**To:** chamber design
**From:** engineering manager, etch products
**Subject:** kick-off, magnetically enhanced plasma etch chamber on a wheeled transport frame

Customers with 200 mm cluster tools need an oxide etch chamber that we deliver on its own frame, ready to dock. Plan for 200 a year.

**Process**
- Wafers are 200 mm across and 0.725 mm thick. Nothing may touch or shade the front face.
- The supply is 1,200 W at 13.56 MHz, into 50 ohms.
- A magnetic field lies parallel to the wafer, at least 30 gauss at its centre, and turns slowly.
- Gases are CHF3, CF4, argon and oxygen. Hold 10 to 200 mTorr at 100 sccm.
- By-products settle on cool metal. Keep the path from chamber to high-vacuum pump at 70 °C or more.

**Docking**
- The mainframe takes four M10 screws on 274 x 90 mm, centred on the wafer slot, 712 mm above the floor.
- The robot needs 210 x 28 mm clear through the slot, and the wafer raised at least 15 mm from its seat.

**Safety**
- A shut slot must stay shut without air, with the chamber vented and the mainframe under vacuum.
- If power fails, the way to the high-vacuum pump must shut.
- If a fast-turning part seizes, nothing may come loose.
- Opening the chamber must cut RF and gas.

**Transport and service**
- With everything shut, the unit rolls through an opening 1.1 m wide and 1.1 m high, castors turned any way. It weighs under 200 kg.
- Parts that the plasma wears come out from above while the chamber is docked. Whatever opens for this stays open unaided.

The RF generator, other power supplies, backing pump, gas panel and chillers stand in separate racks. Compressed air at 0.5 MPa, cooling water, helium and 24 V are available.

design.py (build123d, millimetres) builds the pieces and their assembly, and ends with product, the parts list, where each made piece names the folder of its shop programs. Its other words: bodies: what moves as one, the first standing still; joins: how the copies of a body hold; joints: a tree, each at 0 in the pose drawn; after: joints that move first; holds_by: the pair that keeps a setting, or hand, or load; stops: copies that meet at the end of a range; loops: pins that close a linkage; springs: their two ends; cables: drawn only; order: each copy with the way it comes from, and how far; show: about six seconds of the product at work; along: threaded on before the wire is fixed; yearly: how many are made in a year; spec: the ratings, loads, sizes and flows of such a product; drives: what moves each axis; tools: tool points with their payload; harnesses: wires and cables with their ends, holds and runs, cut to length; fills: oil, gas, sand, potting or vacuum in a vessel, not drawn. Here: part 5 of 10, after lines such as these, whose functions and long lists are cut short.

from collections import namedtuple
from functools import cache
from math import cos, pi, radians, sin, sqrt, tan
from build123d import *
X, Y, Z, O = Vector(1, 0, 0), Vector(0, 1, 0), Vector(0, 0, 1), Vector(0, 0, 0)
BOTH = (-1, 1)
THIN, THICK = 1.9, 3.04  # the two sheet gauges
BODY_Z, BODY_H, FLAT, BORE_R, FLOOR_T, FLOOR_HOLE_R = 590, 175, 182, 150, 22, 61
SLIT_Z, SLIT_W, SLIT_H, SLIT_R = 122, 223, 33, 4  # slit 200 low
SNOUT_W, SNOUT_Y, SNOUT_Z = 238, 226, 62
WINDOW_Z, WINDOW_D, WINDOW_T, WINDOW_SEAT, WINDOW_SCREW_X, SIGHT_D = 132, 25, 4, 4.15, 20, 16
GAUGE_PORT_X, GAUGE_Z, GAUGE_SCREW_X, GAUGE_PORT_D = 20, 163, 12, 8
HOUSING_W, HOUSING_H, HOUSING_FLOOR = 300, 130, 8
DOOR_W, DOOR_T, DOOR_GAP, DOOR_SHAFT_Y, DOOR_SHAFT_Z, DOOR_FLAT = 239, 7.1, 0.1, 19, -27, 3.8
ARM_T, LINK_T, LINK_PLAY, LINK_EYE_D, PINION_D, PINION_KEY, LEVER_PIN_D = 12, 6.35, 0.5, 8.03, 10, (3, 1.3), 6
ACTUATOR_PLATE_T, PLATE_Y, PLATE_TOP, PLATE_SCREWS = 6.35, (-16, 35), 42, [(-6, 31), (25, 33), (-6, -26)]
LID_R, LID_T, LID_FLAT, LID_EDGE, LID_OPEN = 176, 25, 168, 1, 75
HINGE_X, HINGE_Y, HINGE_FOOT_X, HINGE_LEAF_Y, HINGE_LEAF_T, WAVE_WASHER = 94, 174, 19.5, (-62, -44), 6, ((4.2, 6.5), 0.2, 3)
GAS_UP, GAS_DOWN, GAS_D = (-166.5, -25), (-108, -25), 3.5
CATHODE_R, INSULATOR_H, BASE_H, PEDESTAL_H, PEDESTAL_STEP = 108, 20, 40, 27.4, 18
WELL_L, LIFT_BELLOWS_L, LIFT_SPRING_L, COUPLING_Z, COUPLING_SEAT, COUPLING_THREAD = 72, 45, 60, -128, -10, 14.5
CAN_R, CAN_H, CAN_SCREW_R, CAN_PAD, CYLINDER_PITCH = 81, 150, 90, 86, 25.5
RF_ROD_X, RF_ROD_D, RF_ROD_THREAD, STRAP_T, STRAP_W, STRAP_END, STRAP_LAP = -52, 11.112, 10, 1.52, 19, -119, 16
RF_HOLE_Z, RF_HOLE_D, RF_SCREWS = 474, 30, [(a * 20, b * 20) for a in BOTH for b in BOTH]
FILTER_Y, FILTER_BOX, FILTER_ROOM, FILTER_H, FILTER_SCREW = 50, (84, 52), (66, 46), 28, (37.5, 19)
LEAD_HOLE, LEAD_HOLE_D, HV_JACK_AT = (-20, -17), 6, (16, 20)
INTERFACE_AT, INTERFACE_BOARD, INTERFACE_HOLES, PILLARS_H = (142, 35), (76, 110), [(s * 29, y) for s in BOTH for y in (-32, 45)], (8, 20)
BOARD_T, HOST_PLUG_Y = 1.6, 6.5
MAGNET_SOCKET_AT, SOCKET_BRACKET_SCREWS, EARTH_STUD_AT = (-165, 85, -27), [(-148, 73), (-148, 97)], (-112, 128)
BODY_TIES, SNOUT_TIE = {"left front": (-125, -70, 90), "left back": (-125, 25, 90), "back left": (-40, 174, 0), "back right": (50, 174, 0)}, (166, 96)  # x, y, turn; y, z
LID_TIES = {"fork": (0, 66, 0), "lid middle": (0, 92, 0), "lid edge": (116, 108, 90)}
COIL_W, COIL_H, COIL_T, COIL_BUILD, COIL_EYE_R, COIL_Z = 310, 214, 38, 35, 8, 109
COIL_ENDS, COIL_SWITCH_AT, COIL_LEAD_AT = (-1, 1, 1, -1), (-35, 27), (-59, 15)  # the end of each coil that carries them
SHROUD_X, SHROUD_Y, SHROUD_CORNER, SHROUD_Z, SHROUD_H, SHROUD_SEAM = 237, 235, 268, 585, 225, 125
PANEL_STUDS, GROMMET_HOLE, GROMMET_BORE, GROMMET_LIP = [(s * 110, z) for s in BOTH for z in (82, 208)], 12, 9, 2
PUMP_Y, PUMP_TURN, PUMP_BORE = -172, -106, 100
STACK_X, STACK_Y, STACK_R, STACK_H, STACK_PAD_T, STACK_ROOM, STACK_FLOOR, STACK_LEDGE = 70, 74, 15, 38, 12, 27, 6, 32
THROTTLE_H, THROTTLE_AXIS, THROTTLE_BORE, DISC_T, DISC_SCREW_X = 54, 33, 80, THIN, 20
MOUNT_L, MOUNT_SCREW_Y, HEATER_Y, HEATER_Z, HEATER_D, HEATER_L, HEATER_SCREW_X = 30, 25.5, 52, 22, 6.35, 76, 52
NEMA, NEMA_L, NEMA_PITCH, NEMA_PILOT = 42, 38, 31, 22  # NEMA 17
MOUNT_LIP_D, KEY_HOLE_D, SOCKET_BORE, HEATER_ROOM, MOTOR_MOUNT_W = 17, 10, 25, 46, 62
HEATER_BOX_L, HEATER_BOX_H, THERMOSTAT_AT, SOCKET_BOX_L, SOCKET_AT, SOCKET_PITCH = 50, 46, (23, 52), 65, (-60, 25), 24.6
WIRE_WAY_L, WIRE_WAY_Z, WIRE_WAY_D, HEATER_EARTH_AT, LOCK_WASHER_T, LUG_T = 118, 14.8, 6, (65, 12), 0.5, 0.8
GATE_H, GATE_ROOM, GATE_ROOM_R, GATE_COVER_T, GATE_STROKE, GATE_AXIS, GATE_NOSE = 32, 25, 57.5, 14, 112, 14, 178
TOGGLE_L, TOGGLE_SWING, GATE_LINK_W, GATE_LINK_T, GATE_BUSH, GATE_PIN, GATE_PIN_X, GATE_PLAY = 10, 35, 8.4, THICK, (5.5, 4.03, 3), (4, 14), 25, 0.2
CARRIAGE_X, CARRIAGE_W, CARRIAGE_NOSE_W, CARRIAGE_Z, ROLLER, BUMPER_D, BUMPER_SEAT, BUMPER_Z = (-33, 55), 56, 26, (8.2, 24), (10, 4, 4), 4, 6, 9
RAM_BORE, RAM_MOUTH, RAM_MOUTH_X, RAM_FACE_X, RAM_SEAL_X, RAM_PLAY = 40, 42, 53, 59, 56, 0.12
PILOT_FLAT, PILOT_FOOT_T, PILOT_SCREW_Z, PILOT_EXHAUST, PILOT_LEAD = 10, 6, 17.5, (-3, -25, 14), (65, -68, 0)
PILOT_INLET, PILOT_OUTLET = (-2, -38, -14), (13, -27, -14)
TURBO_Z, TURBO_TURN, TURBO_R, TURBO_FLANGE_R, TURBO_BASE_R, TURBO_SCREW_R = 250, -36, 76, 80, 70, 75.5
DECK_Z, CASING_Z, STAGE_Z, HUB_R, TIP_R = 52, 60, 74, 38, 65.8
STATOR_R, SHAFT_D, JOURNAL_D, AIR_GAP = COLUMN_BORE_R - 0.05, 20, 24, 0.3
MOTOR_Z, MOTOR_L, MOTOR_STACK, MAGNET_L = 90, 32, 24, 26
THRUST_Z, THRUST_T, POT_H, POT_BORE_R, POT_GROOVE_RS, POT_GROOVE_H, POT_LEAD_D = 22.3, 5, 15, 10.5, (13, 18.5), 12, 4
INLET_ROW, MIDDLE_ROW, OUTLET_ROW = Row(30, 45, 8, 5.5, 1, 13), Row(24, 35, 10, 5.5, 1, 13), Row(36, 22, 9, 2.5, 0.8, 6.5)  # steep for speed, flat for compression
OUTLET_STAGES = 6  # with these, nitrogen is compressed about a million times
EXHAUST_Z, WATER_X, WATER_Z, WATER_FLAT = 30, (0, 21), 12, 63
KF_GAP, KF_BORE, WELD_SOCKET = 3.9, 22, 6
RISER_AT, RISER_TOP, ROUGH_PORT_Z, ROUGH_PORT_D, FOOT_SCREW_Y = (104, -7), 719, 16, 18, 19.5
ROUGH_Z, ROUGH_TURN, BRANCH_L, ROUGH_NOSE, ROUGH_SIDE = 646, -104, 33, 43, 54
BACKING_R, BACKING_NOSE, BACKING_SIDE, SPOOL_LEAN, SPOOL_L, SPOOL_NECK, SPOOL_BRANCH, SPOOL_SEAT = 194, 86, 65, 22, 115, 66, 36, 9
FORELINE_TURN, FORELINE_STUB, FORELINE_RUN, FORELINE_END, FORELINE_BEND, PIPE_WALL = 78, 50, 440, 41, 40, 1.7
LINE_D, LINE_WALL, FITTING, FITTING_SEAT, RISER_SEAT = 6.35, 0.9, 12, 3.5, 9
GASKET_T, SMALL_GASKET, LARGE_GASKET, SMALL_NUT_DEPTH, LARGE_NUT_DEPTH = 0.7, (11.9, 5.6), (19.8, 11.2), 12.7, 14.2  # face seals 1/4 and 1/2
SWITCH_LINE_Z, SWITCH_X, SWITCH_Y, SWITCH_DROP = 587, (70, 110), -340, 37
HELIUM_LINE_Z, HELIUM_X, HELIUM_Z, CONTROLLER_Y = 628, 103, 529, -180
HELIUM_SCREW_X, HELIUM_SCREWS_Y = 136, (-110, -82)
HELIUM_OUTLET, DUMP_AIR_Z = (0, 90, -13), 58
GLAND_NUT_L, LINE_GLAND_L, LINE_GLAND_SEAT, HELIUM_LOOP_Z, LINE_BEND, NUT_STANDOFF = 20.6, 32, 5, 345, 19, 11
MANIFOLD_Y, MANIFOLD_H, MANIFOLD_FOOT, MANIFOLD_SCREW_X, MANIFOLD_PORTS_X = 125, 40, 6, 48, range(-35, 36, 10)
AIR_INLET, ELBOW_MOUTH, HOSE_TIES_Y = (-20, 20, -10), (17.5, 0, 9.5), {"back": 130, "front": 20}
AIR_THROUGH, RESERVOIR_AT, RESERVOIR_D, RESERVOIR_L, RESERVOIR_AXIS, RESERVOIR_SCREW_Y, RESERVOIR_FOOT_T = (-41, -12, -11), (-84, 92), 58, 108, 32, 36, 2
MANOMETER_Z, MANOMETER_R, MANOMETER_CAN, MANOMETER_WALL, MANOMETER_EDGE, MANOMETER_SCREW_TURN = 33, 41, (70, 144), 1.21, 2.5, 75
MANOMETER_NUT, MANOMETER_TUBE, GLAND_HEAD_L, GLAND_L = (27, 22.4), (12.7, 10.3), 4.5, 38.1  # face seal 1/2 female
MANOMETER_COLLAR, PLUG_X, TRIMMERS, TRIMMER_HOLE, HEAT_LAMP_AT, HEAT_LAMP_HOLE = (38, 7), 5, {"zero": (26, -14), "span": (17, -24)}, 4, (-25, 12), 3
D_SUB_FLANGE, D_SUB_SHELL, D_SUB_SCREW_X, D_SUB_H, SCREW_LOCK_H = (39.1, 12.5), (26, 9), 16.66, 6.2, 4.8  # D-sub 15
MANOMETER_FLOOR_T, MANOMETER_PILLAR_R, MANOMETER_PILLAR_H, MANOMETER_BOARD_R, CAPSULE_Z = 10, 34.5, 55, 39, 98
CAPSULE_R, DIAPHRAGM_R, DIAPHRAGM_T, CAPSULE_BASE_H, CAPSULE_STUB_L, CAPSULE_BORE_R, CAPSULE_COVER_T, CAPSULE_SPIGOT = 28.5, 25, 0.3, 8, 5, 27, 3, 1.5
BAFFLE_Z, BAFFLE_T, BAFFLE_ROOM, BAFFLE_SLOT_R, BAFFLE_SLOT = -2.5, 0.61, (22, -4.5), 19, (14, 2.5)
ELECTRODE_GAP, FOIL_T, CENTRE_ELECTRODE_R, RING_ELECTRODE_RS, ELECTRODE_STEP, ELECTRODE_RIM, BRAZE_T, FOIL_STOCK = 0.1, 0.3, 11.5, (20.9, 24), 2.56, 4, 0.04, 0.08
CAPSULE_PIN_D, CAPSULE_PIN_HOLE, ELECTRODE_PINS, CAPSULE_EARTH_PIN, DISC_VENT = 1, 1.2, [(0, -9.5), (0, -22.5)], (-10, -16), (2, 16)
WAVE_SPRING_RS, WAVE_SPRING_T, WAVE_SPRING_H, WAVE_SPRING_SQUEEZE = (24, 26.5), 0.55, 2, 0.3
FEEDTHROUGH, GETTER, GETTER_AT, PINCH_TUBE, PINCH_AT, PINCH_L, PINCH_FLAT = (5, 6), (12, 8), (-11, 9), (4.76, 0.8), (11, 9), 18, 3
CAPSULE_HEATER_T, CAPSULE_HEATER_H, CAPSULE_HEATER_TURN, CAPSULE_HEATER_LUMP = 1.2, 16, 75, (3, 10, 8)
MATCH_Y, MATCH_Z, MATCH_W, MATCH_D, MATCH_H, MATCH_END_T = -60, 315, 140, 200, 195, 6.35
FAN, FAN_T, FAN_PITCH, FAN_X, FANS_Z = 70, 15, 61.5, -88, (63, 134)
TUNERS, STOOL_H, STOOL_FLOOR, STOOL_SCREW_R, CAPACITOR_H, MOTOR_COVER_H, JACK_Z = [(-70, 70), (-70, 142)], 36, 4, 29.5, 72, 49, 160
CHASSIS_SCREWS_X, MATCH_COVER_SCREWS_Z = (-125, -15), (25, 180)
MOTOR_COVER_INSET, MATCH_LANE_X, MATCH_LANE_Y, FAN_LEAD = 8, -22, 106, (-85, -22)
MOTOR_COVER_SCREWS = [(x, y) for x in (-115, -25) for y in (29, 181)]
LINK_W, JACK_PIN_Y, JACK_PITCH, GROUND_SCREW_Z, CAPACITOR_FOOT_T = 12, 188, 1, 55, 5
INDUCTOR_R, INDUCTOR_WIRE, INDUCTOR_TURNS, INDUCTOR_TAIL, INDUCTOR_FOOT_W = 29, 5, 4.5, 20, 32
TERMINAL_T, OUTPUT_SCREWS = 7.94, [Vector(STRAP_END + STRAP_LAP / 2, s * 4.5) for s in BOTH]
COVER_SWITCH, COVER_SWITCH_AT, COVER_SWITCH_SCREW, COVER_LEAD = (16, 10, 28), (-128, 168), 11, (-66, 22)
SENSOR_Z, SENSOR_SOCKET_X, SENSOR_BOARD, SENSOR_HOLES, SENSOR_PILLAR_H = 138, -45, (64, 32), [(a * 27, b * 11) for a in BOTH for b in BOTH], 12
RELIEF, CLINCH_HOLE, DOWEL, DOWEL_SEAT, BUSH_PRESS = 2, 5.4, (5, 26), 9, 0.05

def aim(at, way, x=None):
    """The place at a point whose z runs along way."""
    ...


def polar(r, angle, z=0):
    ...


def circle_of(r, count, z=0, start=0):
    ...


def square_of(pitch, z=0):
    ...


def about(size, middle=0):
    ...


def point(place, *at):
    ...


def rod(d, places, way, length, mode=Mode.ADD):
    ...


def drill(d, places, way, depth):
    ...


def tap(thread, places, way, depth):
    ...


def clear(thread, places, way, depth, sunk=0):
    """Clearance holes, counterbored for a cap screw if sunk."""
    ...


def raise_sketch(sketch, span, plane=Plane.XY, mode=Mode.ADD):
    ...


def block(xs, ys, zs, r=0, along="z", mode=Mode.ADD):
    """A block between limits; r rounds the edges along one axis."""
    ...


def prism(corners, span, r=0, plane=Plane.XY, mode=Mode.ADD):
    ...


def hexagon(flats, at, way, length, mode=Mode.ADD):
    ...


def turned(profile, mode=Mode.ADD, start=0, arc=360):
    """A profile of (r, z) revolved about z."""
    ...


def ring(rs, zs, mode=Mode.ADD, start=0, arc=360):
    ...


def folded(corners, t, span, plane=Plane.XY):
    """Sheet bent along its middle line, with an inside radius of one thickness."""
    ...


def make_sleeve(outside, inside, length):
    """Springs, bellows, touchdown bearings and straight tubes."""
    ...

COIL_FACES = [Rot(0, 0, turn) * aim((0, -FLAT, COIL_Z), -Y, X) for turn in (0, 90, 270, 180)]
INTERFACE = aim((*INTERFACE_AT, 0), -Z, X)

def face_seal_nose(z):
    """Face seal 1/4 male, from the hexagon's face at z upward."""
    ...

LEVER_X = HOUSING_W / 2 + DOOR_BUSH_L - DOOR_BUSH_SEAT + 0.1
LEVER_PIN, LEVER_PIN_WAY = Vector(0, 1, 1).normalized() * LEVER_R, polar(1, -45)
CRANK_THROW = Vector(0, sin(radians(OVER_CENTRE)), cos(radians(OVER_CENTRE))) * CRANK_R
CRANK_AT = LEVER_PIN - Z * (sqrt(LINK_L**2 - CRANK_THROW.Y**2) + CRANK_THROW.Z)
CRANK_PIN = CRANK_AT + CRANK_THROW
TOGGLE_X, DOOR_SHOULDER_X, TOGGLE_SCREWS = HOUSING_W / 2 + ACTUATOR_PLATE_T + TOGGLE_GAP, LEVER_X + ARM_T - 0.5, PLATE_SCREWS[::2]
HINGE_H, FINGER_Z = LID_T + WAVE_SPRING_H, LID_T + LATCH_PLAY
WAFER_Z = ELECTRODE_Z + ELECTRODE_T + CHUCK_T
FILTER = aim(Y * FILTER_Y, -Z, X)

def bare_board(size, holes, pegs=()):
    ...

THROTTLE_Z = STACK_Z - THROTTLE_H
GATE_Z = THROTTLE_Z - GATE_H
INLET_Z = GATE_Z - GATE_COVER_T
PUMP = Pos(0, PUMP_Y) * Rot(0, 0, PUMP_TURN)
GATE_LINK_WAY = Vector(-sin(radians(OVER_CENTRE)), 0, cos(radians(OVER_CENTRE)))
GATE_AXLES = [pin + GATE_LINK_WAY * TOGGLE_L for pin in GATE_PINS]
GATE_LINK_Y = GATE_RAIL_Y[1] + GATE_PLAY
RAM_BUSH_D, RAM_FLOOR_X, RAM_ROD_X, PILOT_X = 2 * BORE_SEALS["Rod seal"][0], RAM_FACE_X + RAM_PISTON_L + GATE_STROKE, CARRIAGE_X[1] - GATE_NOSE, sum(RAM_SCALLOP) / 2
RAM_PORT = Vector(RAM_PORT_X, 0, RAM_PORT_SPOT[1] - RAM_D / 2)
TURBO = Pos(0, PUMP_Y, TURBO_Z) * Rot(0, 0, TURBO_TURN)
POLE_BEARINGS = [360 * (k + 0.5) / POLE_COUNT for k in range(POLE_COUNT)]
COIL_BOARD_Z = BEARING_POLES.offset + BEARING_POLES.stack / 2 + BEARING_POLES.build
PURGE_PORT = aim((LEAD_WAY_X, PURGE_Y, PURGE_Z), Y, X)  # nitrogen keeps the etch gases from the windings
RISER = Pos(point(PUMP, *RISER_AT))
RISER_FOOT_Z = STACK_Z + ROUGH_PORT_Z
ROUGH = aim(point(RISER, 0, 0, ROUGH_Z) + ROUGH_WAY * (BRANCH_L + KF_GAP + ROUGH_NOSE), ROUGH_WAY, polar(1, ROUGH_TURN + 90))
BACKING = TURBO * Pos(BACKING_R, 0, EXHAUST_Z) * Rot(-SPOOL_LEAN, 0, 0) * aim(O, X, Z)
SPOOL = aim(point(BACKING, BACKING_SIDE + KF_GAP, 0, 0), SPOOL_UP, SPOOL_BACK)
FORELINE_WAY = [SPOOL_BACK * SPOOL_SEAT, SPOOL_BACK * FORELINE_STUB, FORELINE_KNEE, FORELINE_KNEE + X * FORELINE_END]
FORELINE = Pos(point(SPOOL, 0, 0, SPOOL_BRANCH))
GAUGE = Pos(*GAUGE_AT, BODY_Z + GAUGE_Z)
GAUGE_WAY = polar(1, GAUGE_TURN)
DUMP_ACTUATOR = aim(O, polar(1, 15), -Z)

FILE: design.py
@cache
def make_dump_valve():
    with BuildPart() as valve:
        block(about(26), about(28), about(28), 2, "x")
        with Locations(DUMP_ACTUATOR):
            turned([(0, 8), (9, 8), (9, 20), (14, 20), (15, 21), (15, 69), (14, 70), (0, 70)])
            hexagon(20, Z * 8, Z, 11)
            tap(5, [(0, 15, DUMP_AIR_Z)], -Y, 6)
        for way in (Z, Y):
            drill(4.4, [way * -2.2], way, 17)
            drill(LINE_D + 0.05, [way * 11], way, 3)
    return valve.part


@cache
def make_helium_controller():
    """Its origin lies in its dump port."""
    with BuildPart() as controller:
        block(about(28), (14, 105), (-13, 40), 2, "y")
        with Locations(aim(Y * 14, -Y)):
            face_seal_nose(0)
        drill(4.6, [Y * -2], Y, 16)
        with Locations(aim(Y * 105, Y)):
            face_seal_nose(0)  # helium supply
        tap(10, [HELIUM_OUTLET], Z, 10)
        tap(4, [(14, y - CONTROLLER_Y, 0) for y in HELIUM_SCREWS_Y], -X, 9)
    return controller.part


@cache
def make_helium_bracket():
    """Its origin lies on the body's underside, over the controller's side."""
    screw, low = HELIUM_SCREW_X - HELIUM_X - 14, HELIUM_Z - BODY_Z
    with BuildPart() as bracket:
        folded([(THICK / 2, low - 10), (THICK / 2, -THICK / 2), (screw + 8, -THICK / 2)], THICK, about(48, -sum(HELIUM_SCREWS_Y) / 2), Plane.XZ)
        clear(4, [(screw, y, 0) for y in HELIUM_SCREWS_Y], -Z, THICK)
        clear(4, [(0, y, low) for y in HELIUM_SCREWS_Y], X, THICK)
    return bracket.part


@cache
def make_inline_plug():
    """Its leads leave at z = 0."""
    with BuildPart() as plug:
        block(about(20), about(14), (0, 14), 1)
        block(about(17), about(11), (14, 27), 1.5)
        for s in BOTH:
            block(about(3, s * 11), about(6), (6, 22))
    return plug.part


@cache
def make_small_plug():
    """Its leads leave at z = 0."""
    with BuildPart() as plug:
        block(about(12), about(8), (0, 24), 1)
        prism([(4, 8), (6, 8), (6, 30), (5, 30), (4.1, 28), (4.8, 28), (4.8, 12), (4, 12)], about(4), plane=Plane.YZ)
    return plug.part


@cache
def make_small_socket():
    """Its leads leave at z = 0."""
    with BuildPart() as socket:
        block(about(12), about(8), (0, 12), 1)
        prism([(4, 8.05), (4.7, 8.05), (4, 10.5)], about(4), plane=Plane.YZ)
    return socket.part


@cache
def make_grommet():
    r, bore = GROMMET_HOLE / 2, GROMMET_BORE / 2
    with BuildPart() as grommet:
        turned([(bore, -GROMMET_LIP), (r + 1, -GROMMET_LIP), (r + 1, 0), (r, 0), (r, THIN), (r + 1, THIN), (r + 1, THIN + GROMMET_LIP), (bore, THIN + GROMMET_LIP)])
    return grommet.part


@cache
def make_push_fitting():
    with BuildPart() as fitting:
        turned([(1.2, -4), (2.5, -4), (2.5, 0), (4, 0), (4, 16), (2, 16), (2, 4), (1.2, 4)])
        hexagon(9, O, Z, 6)
        drill(2.4, [O], Z, 6)
    return fitting.part


@cache
def make_lift_restrictor():
    with BuildPart() as restrictor:
        add(make_push_fitting())
        ring((0.1, 1.2), (0, 1))
    return restrictor.part


@cache
def make_pilot_manifold():
    """Hangs under the body; eight valves with push-in outlets, and a port on the unswitched gallery."""
    with BuildPart() as manifold:
        block(about(2 * MANIFOLD_SCREW_X + 12), about(40), (-MANIFOLD_FOOT, 0), 3)
        block(about(82), about(40), (-16, 0))
        for x in MANIFOLD_PORTS_X:
            block(about(9.6, x), about(38), (-MANIFOLD_H, -16))
        drill(4, [(x, 0, -MANIFOLD_H) for x in MANIFOLD_PORTS_X], Z, 12)
        tap(5, [AIR_INLET], -Y, 6)
        tap(5, [AIR_THROUGH], X, 6)
        clear(4, [X * s * MANIFOLD_SCREW_X for s in BOTH], -Z, MANIFOLD_FOOT)
    return manifold.part


RESERVOIR_SCREWS = [Y * s * RESERVOIR_SCREW_Y for s in BOTH]
RESERVOIR_PORTS = [Vector(RESERVOIR_L / 2, s * 11, RESERVOIR_AXIS) for s in (1, -1)]


@cache
def make_air_reservoir():
    """Keeps the air for one stroke of the gate behind its check valve: 350 N at the end, where the links ask for 230."""
    with BuildPart() as tank:
        rod(RESERVOIR_D, [(-RESERVOIR_L / 2, 0, RESERVOIR_AXIS)], X, RESERVOIR_L)
        fillet(tank.edges().filter_by(GeomType.CIRCLE), 10)
        block(about(24), about(2 * RESERVOIR_SCREW_Y + 12), (0, RESERVOIR_FOOT_T), 3)
        block(about(24), about(30), (0, RESERVOIR_AXIS))
        tap(5, RESERVOIR_PORTS, -X, 6)
        clear(4, RESERVOIR_SCREWS, Z, RESERVOIR_FOOT_T)
    return tank.part


# Manometer: 1 Torr bows the diaphragm 1.6 micrometres toward the centre electrode, which gains 0.45 pF on the ring electrode's 39

GLAND_Z = LARGE_NUT_DEPTH + GASKET_T
MANOMETER_BORE_R, MANOMETER_DECK = MANOMETER_R - MANOMETER_WALL, MANOMETER_CAN[0] + MANOMETER_FLOOR_T
MANOMETER_SCREW_WAYS, MANOMETER_SCREW_Z = circle_of(1, 3, 0, MANOMETER_SCREW_TURN), MANOMETER_CAN[0] + MANOMETER_FLOOR_T / 2
MANOMETER_PILLARS = circle_of(MANOMETER_PILLAR_R, 3, 0, MANOMETER_SCREW_TURN + 60)
COLLAR_SCREW = aim((0, MANOMETER_COLLAR[0] / 2, MANOMETER_CAN[0] - MANOMETER_COLLAR[1] / 2), Y)
FOIL_Z = DIAPHRAGM_T + ELECTRODE_GAP
CAPSULE_SHOULDER_Z = FOIL_Z + FOIL_T + BRAZE_T + ELECTRODE_STEP
CAPSULE_COVER_Z = CAPSULE_SHOULDER_Z + ELECTRODE_RIM + WAVE_SPRING_H
CAPSULE_PIN_TOP = MANOMETER_DECK + MANOMETER_PILLAR_H + BOARD_T + 1 - CAPSULE_Z
EARTH_PIN_Z, PINCH_SEAT = CAPSULE_COVER_Z + 1, 4.8


@cache
def make_manometer_nut():
    flats, length = MANOMETER_NUT
    with BuildPart() as nut:
        hexagon(flats, O, Z, length)
        turned([(0, 0), (flats / 2, 0), (0.6 * flats, 1.5), (0.6 * flats, length - 1.5), (flats / 2, length), (0, length)], Mode.INTERSECT)
        tap(22.23, [O], Z, GLAND_Z)
        drill(LARGE_GASKET[0] + 0.5, [O], Z, GLAND_Z + GLAND_HEAD_L)
        drill(MANOMETER_TUBE[0] + 0.3, [O], Z, length)
    return nut.part


@cache
def make_manometer_gland():
    with BuildPart() as gland:
        rod(LARGE_GASKET[0], [O], Z, GLAND_HEAD_L)
        rod(MANOMETER_TUBE[0], [O], Z, GLAND_L)
        drill(MANOMETER_TUBE[1], [O], Z, GLAND_L)
    return gland.part


def make_manometer_tube():
    return make_sleeve(*MANOMETER_TUBE, CAPSULE_Z - CAPSULE_BASE_H - CAPSULE_STUB_L - GLAND_Z - GLAND_L)


@cache
def make_capsule_base():
    (tube, bore), (room, floor), end = (d / 2 for d in MANOMETER_TUBE), BAFFLE_ROOM, -CAPSULE_BASE_H - CAPSULE_STUB_L
    with BuildPart() as base:
        turned([(bore, end), (tube, end), (tube, -CAPSULE_BASE_H), (CAPSULE_R, -CAPSULE_BASE_H), (CAPSULE_R, 0), (DIAPHRAGM_R, 0), (DIAPHRAGM_R, BAFFLE_Z),
                (room, BAFFLE_Z), (room, floor), (bore, floor)])
    return base.part


@cache
def make_capsule_baffle():
    """Catches what the plasma sends up the tube, ahead of the diaphragm."""
    with BuildPart() as baffle:
        with BuildSketch():
            Circle(DIAPHRAGM_R - 0.2)
            with PolarLocations(BAFFLE_SLOT_R, 6):
                SlotOverall(*BAFFLE_SLOT, rotation=90, mode=Mode.SUBTRACT)
        extrude(amount=BAFFLE_T)
    return baffle.part


@cache
def make_diaphragm():
    """At atmosphere it rests on the electrodes."""
    with BuildPart() as diaphragm:
        rod(2 * CAPSULE_R, [O], Z, DIAPHRAGM_T)
    return diaphragm.part


@cache
def make_capsule_ring():
    top = CAPSULE_COVER_Z + CAPSULE_SPIGOT
    with BuildPart() as wall:
        turned([(DIAPHRAGM_R, DIAPHRAGM_T), (CAPSULE_R, DIAPHRAGM_T), (CAPSULE_R, top), (CAPSULE_BORE_R, top), (CAPSULE_BORE_R, CAPSULE_SHOULDER_Z), (DIAPHRAGM_R, CAPSULE_SHOULDER_Z)])
    return wall.part

@cache
def make_electrode_disc():
    """Its rim lies on the ring's ground shoulder. Once brazed on, both foils are lapped in one plane, to their height from that rim, which sets the gap."""
    low, top = CAPSULE_SHOULDER_Z - ELECTRODE_STEP, CAPSULE_SHOULDER_Z + ELECTRODE_RIM
    with BuildPart() as disc:
        rod(2 * DIAPHRAGM_R - 1, [Z * low], Z, ELECTRODE_STEP)
        rod(2 * CAPSULE_BORE_R - 0.6, [Z * CAPSULE_SHOULDER_Z], Z, ELECTRODE_RIM)
        drill(CAPSULE_PIN_HOLE, [(*at, top) for at in ELECTRODE_PINS], -Z, top - low)
        drill(DISC_VENT[0], [(0, DISC_VENT[1], top)], -Z, top - low)
    return disc.part


def electrode_foil(rs, pin):
    with BuildPart() as foil:
        ring(rs, (0, FOIL_T))
        drill(CAPSULE_PIN_D + 0.1, [(*pin, 0)], Z, FOIL_T)
    return foil.part


@cache
def make_centre_electrode():
    return electrode_foil((0, CENTRE_ELECTRODE_R), ELECTRODE_PINS[0])


@cache
def make_ring_electrode():
    """2 pF larger than the centre one, which puts the zero trimmer in the middle of its range: 5 micrometres of level each way."""
    return electrode_foil(RING_ELECTRODE_RS, ELECTRODE_PINS[1])


def capsule_pin(foot):
    """Stands stiff up to the board."""
    with BuildPart() as pin:
        rod(CAPSULE_PIN_D, [Z * foot], Z, CAPSULE_PIN_TOP - foot)
    return pin.part


@cache
def make_electrode_pin():
    return capsule_pin(FOIL_Z)


@cache
def make_capsule_earth_pin():
    return capsule_pin(EARTH_PIN_Z)


@cache
def make_wave_spring(rs=WAVE_SPRING_RS, t=WAVE_SPRING_T, waves=6):
    """Drawn higher than the room that it presses in."""
    inside, outside = rs
    swing = (WAVE_SPRING_H + WAVE_SPRING_SQUEEZE - t) / 2
    with BuildPart() as wave:
        for angle in range(0, 360 // waves + 1, 30 // waves):
            with BuildSketch(Plane.XZ.rotated((0, 0, angle))):
                with Locations(((inside + outside) / 2, swing * cos(radians(waves * angle)))):
                    Rectangle(outside - inside, t)
        loft()
    with BuildPart() as spring:
        with PolarLocations(0, waves, 90):
            add(wave.part)
    return spring.part


@cache
def make_capsule_cover():
    with BuildPart() as cover:
        rod(2 * CAPSULE_BORE_R - 0.1, [O], Z, CAPSULE_SPIGOT)
        rod(2 * CAPSULE_R, [Z * CAPSULE_SPIGOT], Z, CAPSULE_COVER_T - CAPSULE_SPIGOT)
        drill(FEEDTHROUGH[0], [(*at, 0) for at in (*ELECTRODE_PINS, GETTER_AT)], Z, CAPSULE_COVER_T)
        drill(PINCH_SEAT, [(*PINCH_AT, 0)], Z, CAPSULE_COVER_T)
        drill(CAPSULE_PIN_D + 0.1, [(*CAPSULE_EARTH_PIN, EARTH_PIN_Z - CAPSULE_COVER_Z)], Z, CAPSULE_COVER_T)
    return cover.part


@cache
def make_feedthrough():
    d, length = FEEDTHROUGH
    with BuildPart() as feedthrough:
        rod(d - 0.1, [O], Z, length)
        rod(d + 1.5, [Z * CAPSULE_COVER_T], Z, 0.8)
        rod(2, [Z * length], Z, 4)
        drill(CAPSULE_PIN_D + 0.1, [O], Z, length + 4)
    return feedthrough.part


@cache
def make_getter():
    d, length = GETTER
    with BuildPart() as getter:
        rod(FEEDTHROUGH[0] - 0.1, [O], Z, CAPSULE_COVER_T)
        rod(d, [Z * CAPSULE_COVER_T], Z, length)
        fillet(getter.edges().sort_by(Axis.Z)[-1], 1)
        drill(3.5, [O], Z, CAPSULE_COVER_T + 2)
    return getter.part


@cache
def make_pinch_off_tube():
    """The room behind the diaphragm is pumped out through it, and it is then pinched shut."""
    d, wall = PINCH_TUBE
    flat_z = PINCH_L - PINCH_FLAT
    round_z, width = flat_z - 1.2 * d, pi * (d - wall) / 2 + wall
    with BuildPart() as tube:
        for inset, mode in ((0, Mode.ADD), (wall, Mode.SUBTRACT)):
            rod(d - 2 * inset, [O], Z, round_z, mode)
            with BuildSketch(Plane.XY.offset(round_z)):
                Circle(d / 2 - inset)
            with BuildSketch(Plane.XY.offset(flat_z)):
                SlotOverall(width - 2 * inset, 2 * wall - 1.9 * inset)
            loft(mode=mode)
        with BuildSketch(Plane.XY.offset(flat_z)):
            SlotOverall(width, 2 * wall)
        extrude(amount=PINCH_FLAT)
    return tube.part


@cache
def make_capsule_heater():
    """Its thermistor, fuse and leads lie in the lump."""
    r, (proud, wide, high) = CAPSULE_R + 0.05, CAPSULE_HEATER_LUMP
    with BuildPart() as heater:
        ring((r, r + CAPSULE_HEATER_T), about(CAPSULE_HEATER_H), start=-175, arc=350)
        block((r, r + CAPSULE_HEATER_T + proud), about(wide), about(high), 2, "x")
    return heater.part


@cache
def make_manometer_floor():
    low, (collar, length) = MANOMETER_CAN[0], MANOMETER_COLLAR
    with BuildPart() as floor:
        rod(2 * MANOMETER_BORE_R - 0.2, [Z * low], Z, MANOMETER_FLOOR_T)
        chamfer(floor.edges().sort_by(Axis.Z)[-1], 0.8)
        rod(collar, [Z * low], -Z, length)
        drill(MANOMETER_TUBE[0] + 0.1, [Z * MANOMETER_DECK], -Z, MANOMETER_FLOOR_T + length)
        tap(4, [COLLAR_SCREW.position], -Y, collar / 2)
        tap(3, [at + Z * MANOMETER_DECK for at in MANOMETER_PILLARS], -Z, 8)
        for out in MANOMETER_SCREW_WAYS:
            tap(3, [out * MANOMETER_BORE_R + Z * MANOMETER_SCREW_Z], -out, 7.5)
    return floor.part


@cache
def make_manometer_board():
    """Turns the two capacitances into 0 to 10 V, and holds the capsule at 45 C."""
    with BuildPart() as board:
        rod(2 * MANOMETER_BOARD_R, [O], Z, BOARD_T)
        drill(3.2, MANOMETER_PILLARS, Z, BOARD_T)
        drill(CAPSULE_PIN_HOLE, [(*at, 0) for at in (*ELECTRODE_PINS, CAPSULE_EARTH_PIN)], Z, BOARD_T)
    return board.part


def d_shell(grown, span, mode=Mode.ADD):
    """The outline of the D-sub's shell, made larger all round."""
    with BuildSketch() as outline:
        Trapezoid(D_SUB_SHELL[0] + 2 * grown + 1, D_SUB_SHELL[1] + 2 * grown, 80, rotation=180)
        fillet(outline.vertices(), 2.5 + grown)
    raise_sketch(outline.sketch, span, mode=mode)


D_SUB_SCREWS = [X * s * D_SUB_SCREW_X for s in BOTH]


@cache
def make_manometer_can():
    low, top = MANOMETER_CAN
    with BuildPart() as can:
        rod(2 * MANOMETER_R, [Z * low], Z, top - low)
        fillet(can.edges().sort_by(Axis.Z)[-1], MANOMETER_EDGE + MANOMETER_WALL)
        offset(amount=-MANOMETER_WALL, openings=can.faces().sort_by(Axis.Z)[0])
        with Locations((PLUG_X, 0, top)):
            d_shell(0.4, (-MANOMETER_WALL, 0), Mode.SUBTRACT)
            clear(3, D_SUB_SCREWS, -Z, MANOMETER_WALL)
        drill(TRIMMER_HOLE, [(*at, top) for at in TRIMMERS.values()], -Z, MANOMETER_WALL)
        drill(HEAT_LAMP_HOLE, [(*HEAT_LAMP_AT, top)], -Z, MANOMETER_WALL)
        for out in MANOMETER_SCREW_WAYS:
            clear(3, [out * MANOMETER_R + Z * MANOMETER_SCREW_Z], -out, 2 * MANOMETER_WALL)
    return can.part


@cache
def make_manometer_socket():
    """Its origin is the face of its flange, under the can's top."""
    with BuildPart() as socket:
        block(*map(about, D_SUB_FLANGE), (-1, 0), 1)
        block(*map(about, D_SUB_SHELL), (-D_SUB_H, 0), 1)
        rod(5.5, D_SUB_SCREWS, -Z, D_SUB_H)
        d_shell(0, (0, 5.9))
        d_shell(-0.4, (0, 5.9), Mode.SUBTRACT)
        tap(3, D_SUB_SCREWS, -Z, D_SUB_H)
    return socket.part


@cache
def make_screw_lock():
    with BuildPart() as lock:
        hexagon(5, O, Z, SCREW_LOCK_H)
        rod(3, [O], -Z, 6)
        tap(3, [Z * SCREW_LOCK_H], -Z, 4.2)
    return lock.part


@cache
def make_plug_shell():
    with BuildPart() as shell:
        block(*map(about, D_SUB_FLANGE), (0, 1.6), 1)
        d_shell(-0.5, (-5.8, 3))
        clear(3, D_SUB_SCREWS, Z, 1.6)
    return shell.part


PLUG_BOOT_L, PLUG_BOOT_WAY = 14, Vector(3, 0, -1).normalized()
PLUG_BOOT = Vector(13.5, 0, 31) + PLUG_BOOT_WAY * PLUG_BOOT_L


@cache
def make_manometer_plug():
    with BuildPart() as plug:
        prism([(-11, 3), (11, 3), (11, 8), (13.5, 10), (13.5, 40), (-13.5, 40), (-13.5, 10), (-11, 8)], about(15), 1, Plane.XZ)
        rod(7, [PLUG_BOOT], -PLUG_BOOT_WAY, PLUG_BOOT_L + 3)
    return plug.part


# RF match

MATCH_ENDS_Y = (MATCH_END_T / 2, MATCH_D - MATCH_END_T / 2)
FAN_PLACES = [aim((FAN_X, 0, z), -Y, X) for z in FANS_Z]
CAPACITOR_FOOT, CAPACITOR_TOP, STOOL_SCREWS = THIN + STOOL_H + CAPACITOR_FOOT_T, THIN + STOOL_H + CAPACITOR_H, circle_of(STOOL_SCREW_R, 2, 0, 45)
INDUCTOR_PITCH = (RF_HOLE_Z - MATCH_Z - CAPACITOR_TOP - STRAP_T - (INDUCTOR_WIRE + TERMINAL_T) / 2) / INDUCTOR_TURNS
INDUCTOR_END = Vector(TUNERS[0][0] - CAN_PAD + INDUCTOR_R, TUNERS[0][1] + MATCH_Y, -TERMINAL_T / 2)
COVER_SWITCH_SCREWS = [Vector(COVER_SWITCH_AT[0], 0, COVER_SWITCH_AT[1] + s * COVER_SWITCH_SCREW) for s in BOTH]
SENSOR = aim((-MATCH_W / 2, -MATCH_END_T / 2, SENSOR_Z), -Y, X)


@cache
def make_match_chassis():
    half, rf = THIN / 2, Vector(0, -MATCH_Y, RF_HOLE_Z - MATCH_Z)
    with BuildPart() as chassis:
        folded([(THIN - MATCH_W, half), (-half, half), (-half, MATCH_H - half), (THIN - MATCH_W, MATCH_H - half)], THIN, (-MATCH_D, 0), Plane.XZ)
        clear(3, [(x, y, 0) for x in CHASSIS_SCREWS_X for y in MATCH_ENDS_Y], Z, MATCH_H)
        clear(4, [(x, y, 0) for x, y in MOTOR_COVER_SCREWS], Z, THIN)
        clear(3, [at + Vector(tuner) for tuner in TUNERS for at in square_of(NEMA_PITCH)], Z, THIN)
        drill(NEMA_PILOT + 0.3, [(x, y, 0) for x, y in TUNERS], Z, THIN)
        drill(GROMMET_HOLE, [(MATCH_LANE_X, MATCH_LANE_Y, 0)], Z, THIN)
        drill(CLINCH_HOLE, [at + Vector(*RESERVOIR_AT, MATCH_H) for at in RESERVOIR_SCREWS], -Z, THIN)
        drill(RF_HOLE_D, [rf], -X, THIN)
        clear(5, [rf + Vector(0, y, z) for y, z in RF_SCREWS], -X, THIN)
    return chassis.part


def match_end():
    block((THIN - MATCH_W, -THIN), about(MATCH_END_T), (THIN, MATCH_H - THIN), 2.5, "y")
    tap(3, [(x, 0, THIN) for x in CHASSIS_SCREWS_X], Z, 8)
    tap(3, [(x, 0, MATCH_H - THIN) for x in CHASSIS_SCREWS_X], -Z, 8)
    tap(3, [(THIN - MATCH_W, 0, z) for z in MATCH_COVER_SCREWS_Z], X, 8)


@cache
def make_match_front():
    with BuildPart() as front:
        match_end()
        with Locations(*[Pos(0, -MATCH_END_T / 2) * place for place in FAN_PLACES]):
            drill(FAN - 4, [O], -Z, MATCH_END_T)
            clear(4, square_of(FAN_PITCH), -Z, MATCH_END_T)
    return front.part


@cache
def make_match_back():
    with BuildPart() as back:
        match_end()
        with BuildSketch(Plane.XZ):
            with Locations((-MATCH_W / 2, 66)):
                with GridLocations(60, 13, 2, 8):
                    SlotOverall(44, 6.5)
        extrude(amount=MATCH_END_T, both=True, mode=Mode.SUBTRACT)
        tap(12, [(x, MATCH_END_T / 2, JACK_Z) for x in (-MATCH_W / 2, SENSOR_SOCKET_X, MATCH_LANE_X)], -Y, MATCH_END_T)
        tap(3, [point(SENSOR, *at) for at in SENSOR_HOLES], Y, MATCH_END_T)
        clear(4, [(-MATCH_W / 2, MATCH_END_T / 2, GROUND_SCREW_Z)], -Y, MATCH_END_T)
        clear(3, [at + Y * MATCH_END_T / 2 for at in COVER_SWITCH_SCREWS], -Y, MATCH_END_T)
    return back.part


@cache
def make_match_cover():
    with BuildPart() as cover:
        block((0, THIN), (0, MATCH_D), (0, MATCH_H), 2, "x")
        clear(3, [(0, y, z) for y in MATCH_ENDS_Y for z in MATCH_COVER_SCREWS_Z], X, THIN)
    return cover.part


@cache
def make_motor_cover():
    half, floor, front, back, left, right = THIN / 2, THIN / 2 - MOTOR_COVER_H, MOTOR_COVER_INSET, MATCH_D - MOTOR_COVER_INSET, 2 - MATCH_W, -2
    with BuildPart() as cover:
        folded([(front + 28, -half), (front, -half), (front, floor), (back, floor), (back, -half), (back - 24, -half)], THIN, (left + 4, right - 4), Plane.YZ)
        folded([(left, -1), (left, floor), (right, floor), (right, -1)], THIN, (4 - back, -4 - front), Plane.XZ)
        drill(CLINCH_HOLE, [(x, y, 0) for x, y in MOTOR_COVER_SCREWS], -Z, THIN)
        drill(GROMMET_HOLE, [(FAN_LEAD[0], front - half, FAN_LEAD[1])], Y, THIN)
        drill(GROMMET_HOLE, [(*COVER_LEAD, -MOTOR_COVER_H)], Z, THIN)
    return cover.part


@cache
def make_fan_frame():
    with BuildPart() as frame:
        block(about(FAN), about(FAN), (-FAN_T, 0), 4)
        drill(FAN - 3, [O], -Z, FAN_T)
        block(about(FAN), about(4), (-FAN_T, 2 - FAN_T))
        block(about(4), about(FAN), (-FAN_T, 2 - FAN_T))
        turned([(0, -FAN_T), (14, -FAN_T), (14, 2 - FAN_T), (4, 2 - FAN_T), (4, -10), (10, -10), (10, -4), (0, -4)])
        tap(4, square_of(FAN_PITCH), -Z, FAN_T)
    return frame.part


@cache
def make_fan_rotor():
    with BuildPart() as rotor:
        rod(28, [Z * -1], -Z, 11.5)
        with PolarLocations(22, 7):
            with Locations(Z * -6.75):
                Box(20, 14, 1, rotation=(35, 0, 0))
        turned([(0, -FAN_T), (4.05, -FAN_T), (4.05, -10.1), (10.2, -10.1), (10.2, -3.9), (0, -3.9)], Mode.SUBTRACT)
    return rotor.part


@cache
def make_fan_guard():
    with BuildPart() as guard:
        rod(8, square_of(FAN_PITCH), Z, 1.6)
        with PolarLocations(0, 4, 45):
            block((8, FAN_PITCH / sqrt(2)), about(1.6), (0, 1.6))
        with Locations(Z * 2):
            for r in (10, 15.5, 21, 26.5, 32):
                Torus(r, 0.8)
        clear(4, square_of(FAN_PITCH), Z, 1.6)
    return guard.part


@cache
def make_capacitor_stool():
    with BuildPart() as stool:
        turned([(11.2, 0), (34, 0), (34, STOOL_H), (25.2, STOOL_H), (25.2, STOOL_FLOOR), (11.2, STOOL_FLOOR)])
        clear(3, square_of(NEMA_PITCH), Z, STOOL_FLOOR)
        tap(3, [at + Z * STOOL_H for at in STOOL_SCREWS], -Z, 12)
        drill(KEY_HOLE_D, [Z * 14], -X, 34)
    return stool.part


@cache
def make_capacitor():
    with BuildPart() as capacitor:
        turned([(3.05, 0), (34, 0), (34, CAPACITOR_FOOT_T), (24, CAPACITOR_FOOT_T), (24, 25), (22, 25), (22, 55), (24, 55), (24, CAPACITOR_H), (0, CAPACITOR_H), (0, 30), (6, 30), (6, 10), (3.05, 10)])
        clear(3, STOOL_SCREWS, Z, CAPACITOR_FOOT_T)
        tap(4, [Y * STOOL_SCREW_R], Z, CAPACITOR_FOOT_T)
        tap(6, [Z * CAPACITOR_H], -Z, 8)
    return capacitor.part


@cache
def make_inductor():
    """1 microhenry; its tails are soldered over their whole length, on its foot and in the output terminal."""
    with BuildPart() as inductor:
        with BuildSketch(Plane.XZ):
            with Locations((INDUCTOR_R, 0)):
                Circle(INDUCTOR_WIRE / 2)
        sweep(path=Edge.make_helix(INDUCTOR_PITCH, INDUCTOR_PITCH * INDUCTOR_TURNS, INDUCTOR_R), is_frenet=True)
        for end in inductor.faces().sort_by(SortBy.AREA)[:2]:
            extrude(end, INDUCTOR_TAIL, -Y)
    return inductor.part


@cache
def make_inductor_foot():
    with BuildPart() as foot:
        block((-12, INDUCTOR_R + 6), (-INDUCTOR_TAIL, INDUCTOR_FOOT_W - INDUCTOR_TAIL), (0, STRAP_T), 3)
        clear(6, [O], Z, STRAP_T)
    return foot.part


@cache
def make_output_terminal():
    """Reaches round the inductor from its upper tail to under the RF strap, whose origin it shares."""
    (x, y, _), far = INDUCTOR_END, STRAP_END + STRAP_LAP
    with BuildPart() as terminal:
        prism([(STRAP_END, -STRAP_W / 2), (far, -STRAP_W / 2), (far, y + INDUCTOR_TAIL), (x - 5, y + INDUCTOR_TAIL), (x - 5, y), (STRAP_END, y)], (-TERMINAL_T, 0), 2)
        drill(INDUCTOR_WIRE + 0.2, [INDUCTOR_END], Y, INDUCTOR_TAIL)
        tap(4, OUTPUT_SCREWS, -Z, TERMINAL_T)
    return terminal.part


@cache
def make_cover_switch():
    """Lies on the back plate; the cover holds its plunger in."""
    (x, z), (length, thick, high) = COVER_SWITCH_AT, COVER_SWITCH
    with BuildPart() as switch:
        block(about(length, x), (-thick, 0), about(high, z), 2, "y")
        rod(4, [(THIN - MATCH_W, -thick / 2, z)], X, 4)
        tap(3, COVER_SWITCH_SCREWS, -Y, thick)
    return switch.part


@cache
def make_input_strap():
    """From the jack's pin over the top of the load capacitor to the foot of the tune capacitor."""
    (_, tune), (_, load), top, foot = *TUNERS, CAPACITOR_TOP + STRAP_T / 2, CAPACITOR_FOOT + STRAP_T / 2
    with BuildPart() as strap:
        folded([(JACK_PIN_Y, JACK_Z + 6), (JACK_PIN_Y, top), ((tune + load) / 2, top), ((tune + load) / 2, foot), (tune + STOOL_SCREW_R - 4.5, foot)], STRAP_T, about(LINK_W), Plane.YZ)
        drill(3.1, [(0, JACK_PIN_Y - STRAP_T, JACK_Z)], Y, 2 * STRAP_T)
        clear(6, [(0, load, CAPACITOR_TOP)], Z, STRAP_T)
        clear(4, [(0, tune + STOOL_SCREW_R, CAPACITOR_FOOT)], Z, STRAP_T)
    return strap.part


@cache
def make_ground_strap():
    """From the foot of the load capacitor to the back plate."""
    screw, wall, foot = TUNERS[1][1] + STOOL_SCREW_R, MATCH_D - MATCH_END_T, CAPACITOR_FOOT + STRAP_T / 2
    with BuildPart() as strap:
        folded([(screw - 4.5, foot), (wall - STRAP_T / 2, foot), (wall - STRAP_T / 2, GROUND_SCREW_Z + 7)], STRAP_T, about(LINK_W), Plane.YZ)
        clear(4, [(0, screw, CAPACITOR_FOOT)], Z, STRAP_T)
        drill(CLINCH_HOLE, [(0, wall, GROUND_SCREW_Z)], -Y, STRAP_T)
    return strap.part


@cache
def make_sensor_board():
    """Picks up the voltage and the current of the input strap, which passes behind it."""
    return bare_board(SENSOR_BOARD, SENSOR_HOLES)


@cache
def make_match_socket():
    with BuildPart() as socket:
        turned([(0, -10), (6, -10), (6, 14), (4.2, 14), (4.2, 5), (0, 5)])  # M12 socket
        hexagon(16, O, Z, 4)
    return socket.part


@cache
def make_rf_jack():
    with BuildPart() as jack:
        turned([(0, -14), (1.5, -14), (1.5, -6), (6, -6), (6, 0), (7.94, 0), (7.94, 20), (4.1, 20), (4.1, 11), (1.5, 11), (1.5, 16), (0, 16)])  # N jack
        hexagon(19, O, Z, 5)
    return jack.part


@cache
def make_capacitor_spindle():
    with BuildPart() as spindle:
        turned([(0, -20), (3, -20), (3, 10.1), (5.95, 10.1), (5.95, 29.9), (0, 29.9)])
    return spindle.part


# Where the modules stand

CHAMBER = Pos(0, 0, BODY_Z)
SLIT = CHAMBER * Pos(0, SNOUT_Y, SLIT_Z)
DOOR = SLIT * Pos(0, DOOR_SHAFT_Y, DOOR_SHAFT_Z)
ACTUATOR = DOOR * Pos(CRANK_AT + X * HOUSING_W / 2)
CRANK = DOOR * aim(CRANK_AT + X * LEVER_X, X, CRANK_THROW)
LINK_PINS = [DOOR * aim(at + X * (LEVER_X + ARM_T), X, LEVER_PIN - CRANK_PIN) for at in (CRANK_PIN, LEVER_PIN)]
DOOR_LEVER = DOOR * aim(X * LEVER_X, X, LEVER_PIN)
TOGGLE_GUARD = DOOR * aim(X * (TOGGLE_X + ACTUATOR_PLATE_T), X, Y)
WINDOW = CHAMBER * aim((0, -FLAT, WINDOW_Z), -Y, X)
GAUGE_PORT = CHAMBER * aim((GAUGE_PORT_X, -FLAT, GAUGE_Z), -Y, X)
MANOMETER = GAUGE * Pos(0, 0, MANOMETER_Z)
CAPSULE = MANOMETER * Pos(0, 0, CAPSULE_Z)
CAPSULE_COVER, CAPSULE_HEATER = CAPSULE * Pos(0, 0, CAPSULE_COVER_Z), CAPSULE * Pos(0, 0, 1) * Rot(0, 0, CAPSULE_HEATER_TURN)
MANOMETER_BOARD = MANOMETER * Pos(0, 0, MANOMETER_DECK + MANOMETER_PILLAR_H)
MANOMETER_SOCKET = MANOMETER * Pos(PLUG_X, 0, MANOMETER_CAN[1] - MANOMETER_WALL)
MANOMETER_PLUG = MANOMETER_SOCKET * Pos(0, 0, MANOMETER_WALL + SCREW_LOCK_H)
GAS_INLETS = [CHAMBER * aim((*GAS_UP, 0), -Z), TURBO * PURGE_PORT]
GAS_CAPS, GAUGE_NUT = [inlet * Pos(0, 0, NUT_STANDOFF) for inlet in GAS_INLETS], GAUGE * aim(GAUGE_WAY * 29, -GAUGE_WAY)
PRESSURE_SWITCHES = [aim((x, SWITCH_Y, SWITCH_LINE_Z - SWITCH_DROP), -Z) for x in SWITCH_X]
LID = CHAMBER * Pos(0, 0, BODY_H)
LID_TOP = LID * Pos(0, 0, LID_T)
HINGES = [LID * Pos(s * HINGE_X, HINGE_Y, HINGE_H) for s in BOTH]
FLOOR = CHAMBER * Pos(0, 0, FLOOR_T)
CATHODE = FLOOR * Pos(0, 0, INSULATOR_H)
PEDESTAL = CATHODE * Pos(0, 0, BASE_H)
WAFER = PEDESTAL * Pos(0, 0, WAFER_Z)
LIFT_SPRING = CATHODE * Pos(0, 0, COUPLING_Z + COUPLING_SEAT)
LIFT_CYLINDER = CHAMBER * Pos(0, 0, -CAN_H)
CHUCK_FILTER = LIFT_CYLINDER * FILTER
HV_JACK = CHUCK_FILTER * aim((HV_JACK_AT[0], -FILTER_BOX[1] / 2, HV_JACK_AT[1]), -Y, X)
COIL_SIDES = [CHAMBER * face * Pos(s * COIL_W / 2, 0) for face, s in zip(COIL_FACES, COIL_ENDS)]
COIL_SWITCHES = [side * aim((0, *COIL_SWITCH_AT), X * s, Z * -s) for side, s in zip(COIL_SIDES, COIL_ENDS)]
BOARD = CHAMBER * INTERFACE * Pos(0, 0, PILLARS_H[0])
BOARD_COVER = BOARD * Pos(0, 0, BOARD_T + PILLARS_H[1])
MAGNET_SOCKET = CHAMBER * aim(MAGNET_SOCKET_AT, -X, Y)
EARTH_STUD = CHAMBER * aim((*EARTH_STUD_AT, 0), -Z, -Y)
TIES = {name: CHAMBER * aim((x, y, 0), -Z, polar(1, turn)) for name, (x, y, turn) in BODY_TIES.items()} | {"snout": CHAMBER * aim((SNOUT_W / 2, *SNOUT_TIE), X, Z)}
TIES |= {name: LID_TOP * Pos(x, y) * Rot(0, 0, turn) for name, (x, y, turn) in LID_TIES.items()}
SHROUD = Pos(0, 0, SHROUD_Z)
PANEL = SHROUD * Pos(0, -SHROUD_Y - GROMMET_LIP)
THROTTLE = PUMP * Pos(0, 0, THROTTLE_Z)
AXLE = THROTTLE * Pos(0, 0, THROTTLE_AXIS)
THROTTLE_MOTOR = AXLE * aim(X * (STACK_X + MOUNT_L), -X, Y)
BOXES = THROTTLE * Pos(STACK_X, 0)
SOCKET, HEATER_EARTH = BOXES * aim((SOCKET_BOX_L, *SOCKET_AT), X, Y), BOXES * aim((0, *HEATER_EARTH_AT), X)
GATE = PUMP * Pos(0, 0, GATE_Z)
GATE_LINKS = [GATE * aim(axle + Y * s * GATE_LINK_Y, Y * s, -GATE_LINK_WAY) for axle in GATE_AXLES for s in BOTH]
GATE_BUSHES = [link * Pos(x, 0) for link in GATE_LINKS for x in (0, TOGGLE_L)] + [GATE * aim(axle + Y * s * CARRIAGE_W / 2, Y * -s) for axle in GATE_AXLES for s in BOTH]
RAM = GATE * Pos(GATE_NOSE, 0, GATE_AXIS)

RAM_PISTON, PILOT = RAM * aim(X * RAM_FACE_X, X), RAM * Pos(PILOT_X, -PILOT_FLAT)
SHUTTING_ELBOWS = [PILOT * aim(PILOT_OUTLET, -Z, X), RAM * aim(RAM_PORT, -Z, -X)]
INLET = PUMP * Pos(0, 0, INLET_Z)
*OUTLET_PLACES, MIDDLE_STAGE = [TURBO * Pos(0, 0, STAGE_Z + k * OUTLET_ROW.pitch) for k in range(OUTLET_STAGES + 1)]
INLET_STAGE = MIDDLE_STAGE * Pos(0, 0, MIDDLE_ROW.pitch)
PUMP_MOTOR = TURBO * Pos(0, 0, MOTOR_Z)
MOTOR_ENDS = [PUMP_MOTOR * aim(O, Z * s, X) for s in (-1, 1)]
POLE_PLACES = [end * Rot(0, 0, bearing) for end in MOTOR_ENDS for bearing in POLE_BEARINGS]
COIL_BOARDS = [end * Pos(0, 0, COIL_BOARD_Z) for end in MOTOR_ENDS]
POTS = [TURBO * aim(Z * (THRUST_Z - AIR_GAP), Z, X), TURBO * aim(Z * (THRUST_Z + THRUST_T + AIR_GAP), -Z, X)]
WATER = [aim((x, PUMP_Y - WATER_FLAT, TURBO_Z + WATER_Z), -Y) for x in WATER_X]
RISER_FOOT = PUMP * Pos(*RISER_AT, RISER_FOOT_Z)
LINE_X, LINE_Y = RISER.position.X + RISER_SEAT, RISER.position.Y
VALVES = [ROUGH, BACKING]
KF25_JOINTS = [
    RISER * aim(Z * (RISER_TOP + KF_GAP / 2), Z, polar(1, -130)),
    FORELINE * aim(FORELINE_WAY[-1] + X * (6 + KF_GAP / 2), X, Z),
    ROUGH * aim(X * (ROUGH_SIDE + KF_GAP / 2), X, (0, -4, 1)),
    SPOOL * aim(Z * (SPOOL_L + KF_GAP / 2), Z, polar(1, -20 - FORELINE_TURN)),
]
KF40_JOINTS = [
    ROUGH * aim(Z * (-ROUGH_NOSE - KF_GAP / 2), -Z, polar(1, 145)),
    BACKING * aim(Z * (-BACKING_NOSE - KF_GAP / 2), Z, X),
    SPOOL * aim(Z * -KF_GAP / 2, -Z, polar(1, 170 - FORELINE_TURN)),
]
HELIUM_BRACKET = CHAMBER * Pos(HELIUM_X + 14, 0)
MATCH = Pos(-CAN_PAD, MATCH_Y, MATCH_Z)
FANS = [MATCH * place for place in FAN_PLACES]
TUNER_PLACES = [MATCH * Pos(*at) for at in TUNERS]
STEPPERS = [THROTTLE_MOTOR, *TUNER_PLACES]
INDUCTOR = TUNER_PLACES[0] * Pos(0, 0, CAPACITOR_TOP) * Rot(0, 0, 180)
STRAP = Pos(0, 0, RF_HOLE_Z)
GROUND = MATCH * Pos(-MATCH_W / 2, MATCH_D, GROUND_SCREW_Z)
RF_SENSOR = MATCH * Pos(0, MATCH_ENDS_Y[1]) * SENSOR
PLUGS = [aim((111, -345, 405), (4, 0, -1), Y), aim((141, -336, 428), (1, 0, -2), (2, 0, 1)), aim((70, -332, 250), -Z, X), aim((230, -150, 373), -Z, X),
         MATCH * aim((*COVER_LEAD, -102), -Z, X)]
SMALL_PLUGS = [LID_TOP * aim((-56, 66, 4), -X, -Y), MATCH * aim((-66, -12, 34), (5, 0, -2), (-2, 0, -5))]
MANIFOLD = CHAMBER * Pos(0, MANIFOLD_Y)
RESERVOIR = MATCH * Pos(*RESERVOIR_AT, MATCH_H)
SUPPLY_ELBOWS = [MANIFOLD * aim(AIR_THROUGH, -X, -Z), *[RESERVOIR * aim(at, X, Y * s) for at, s in zip(RESERVOIR_PORTS, (1, -1))]]
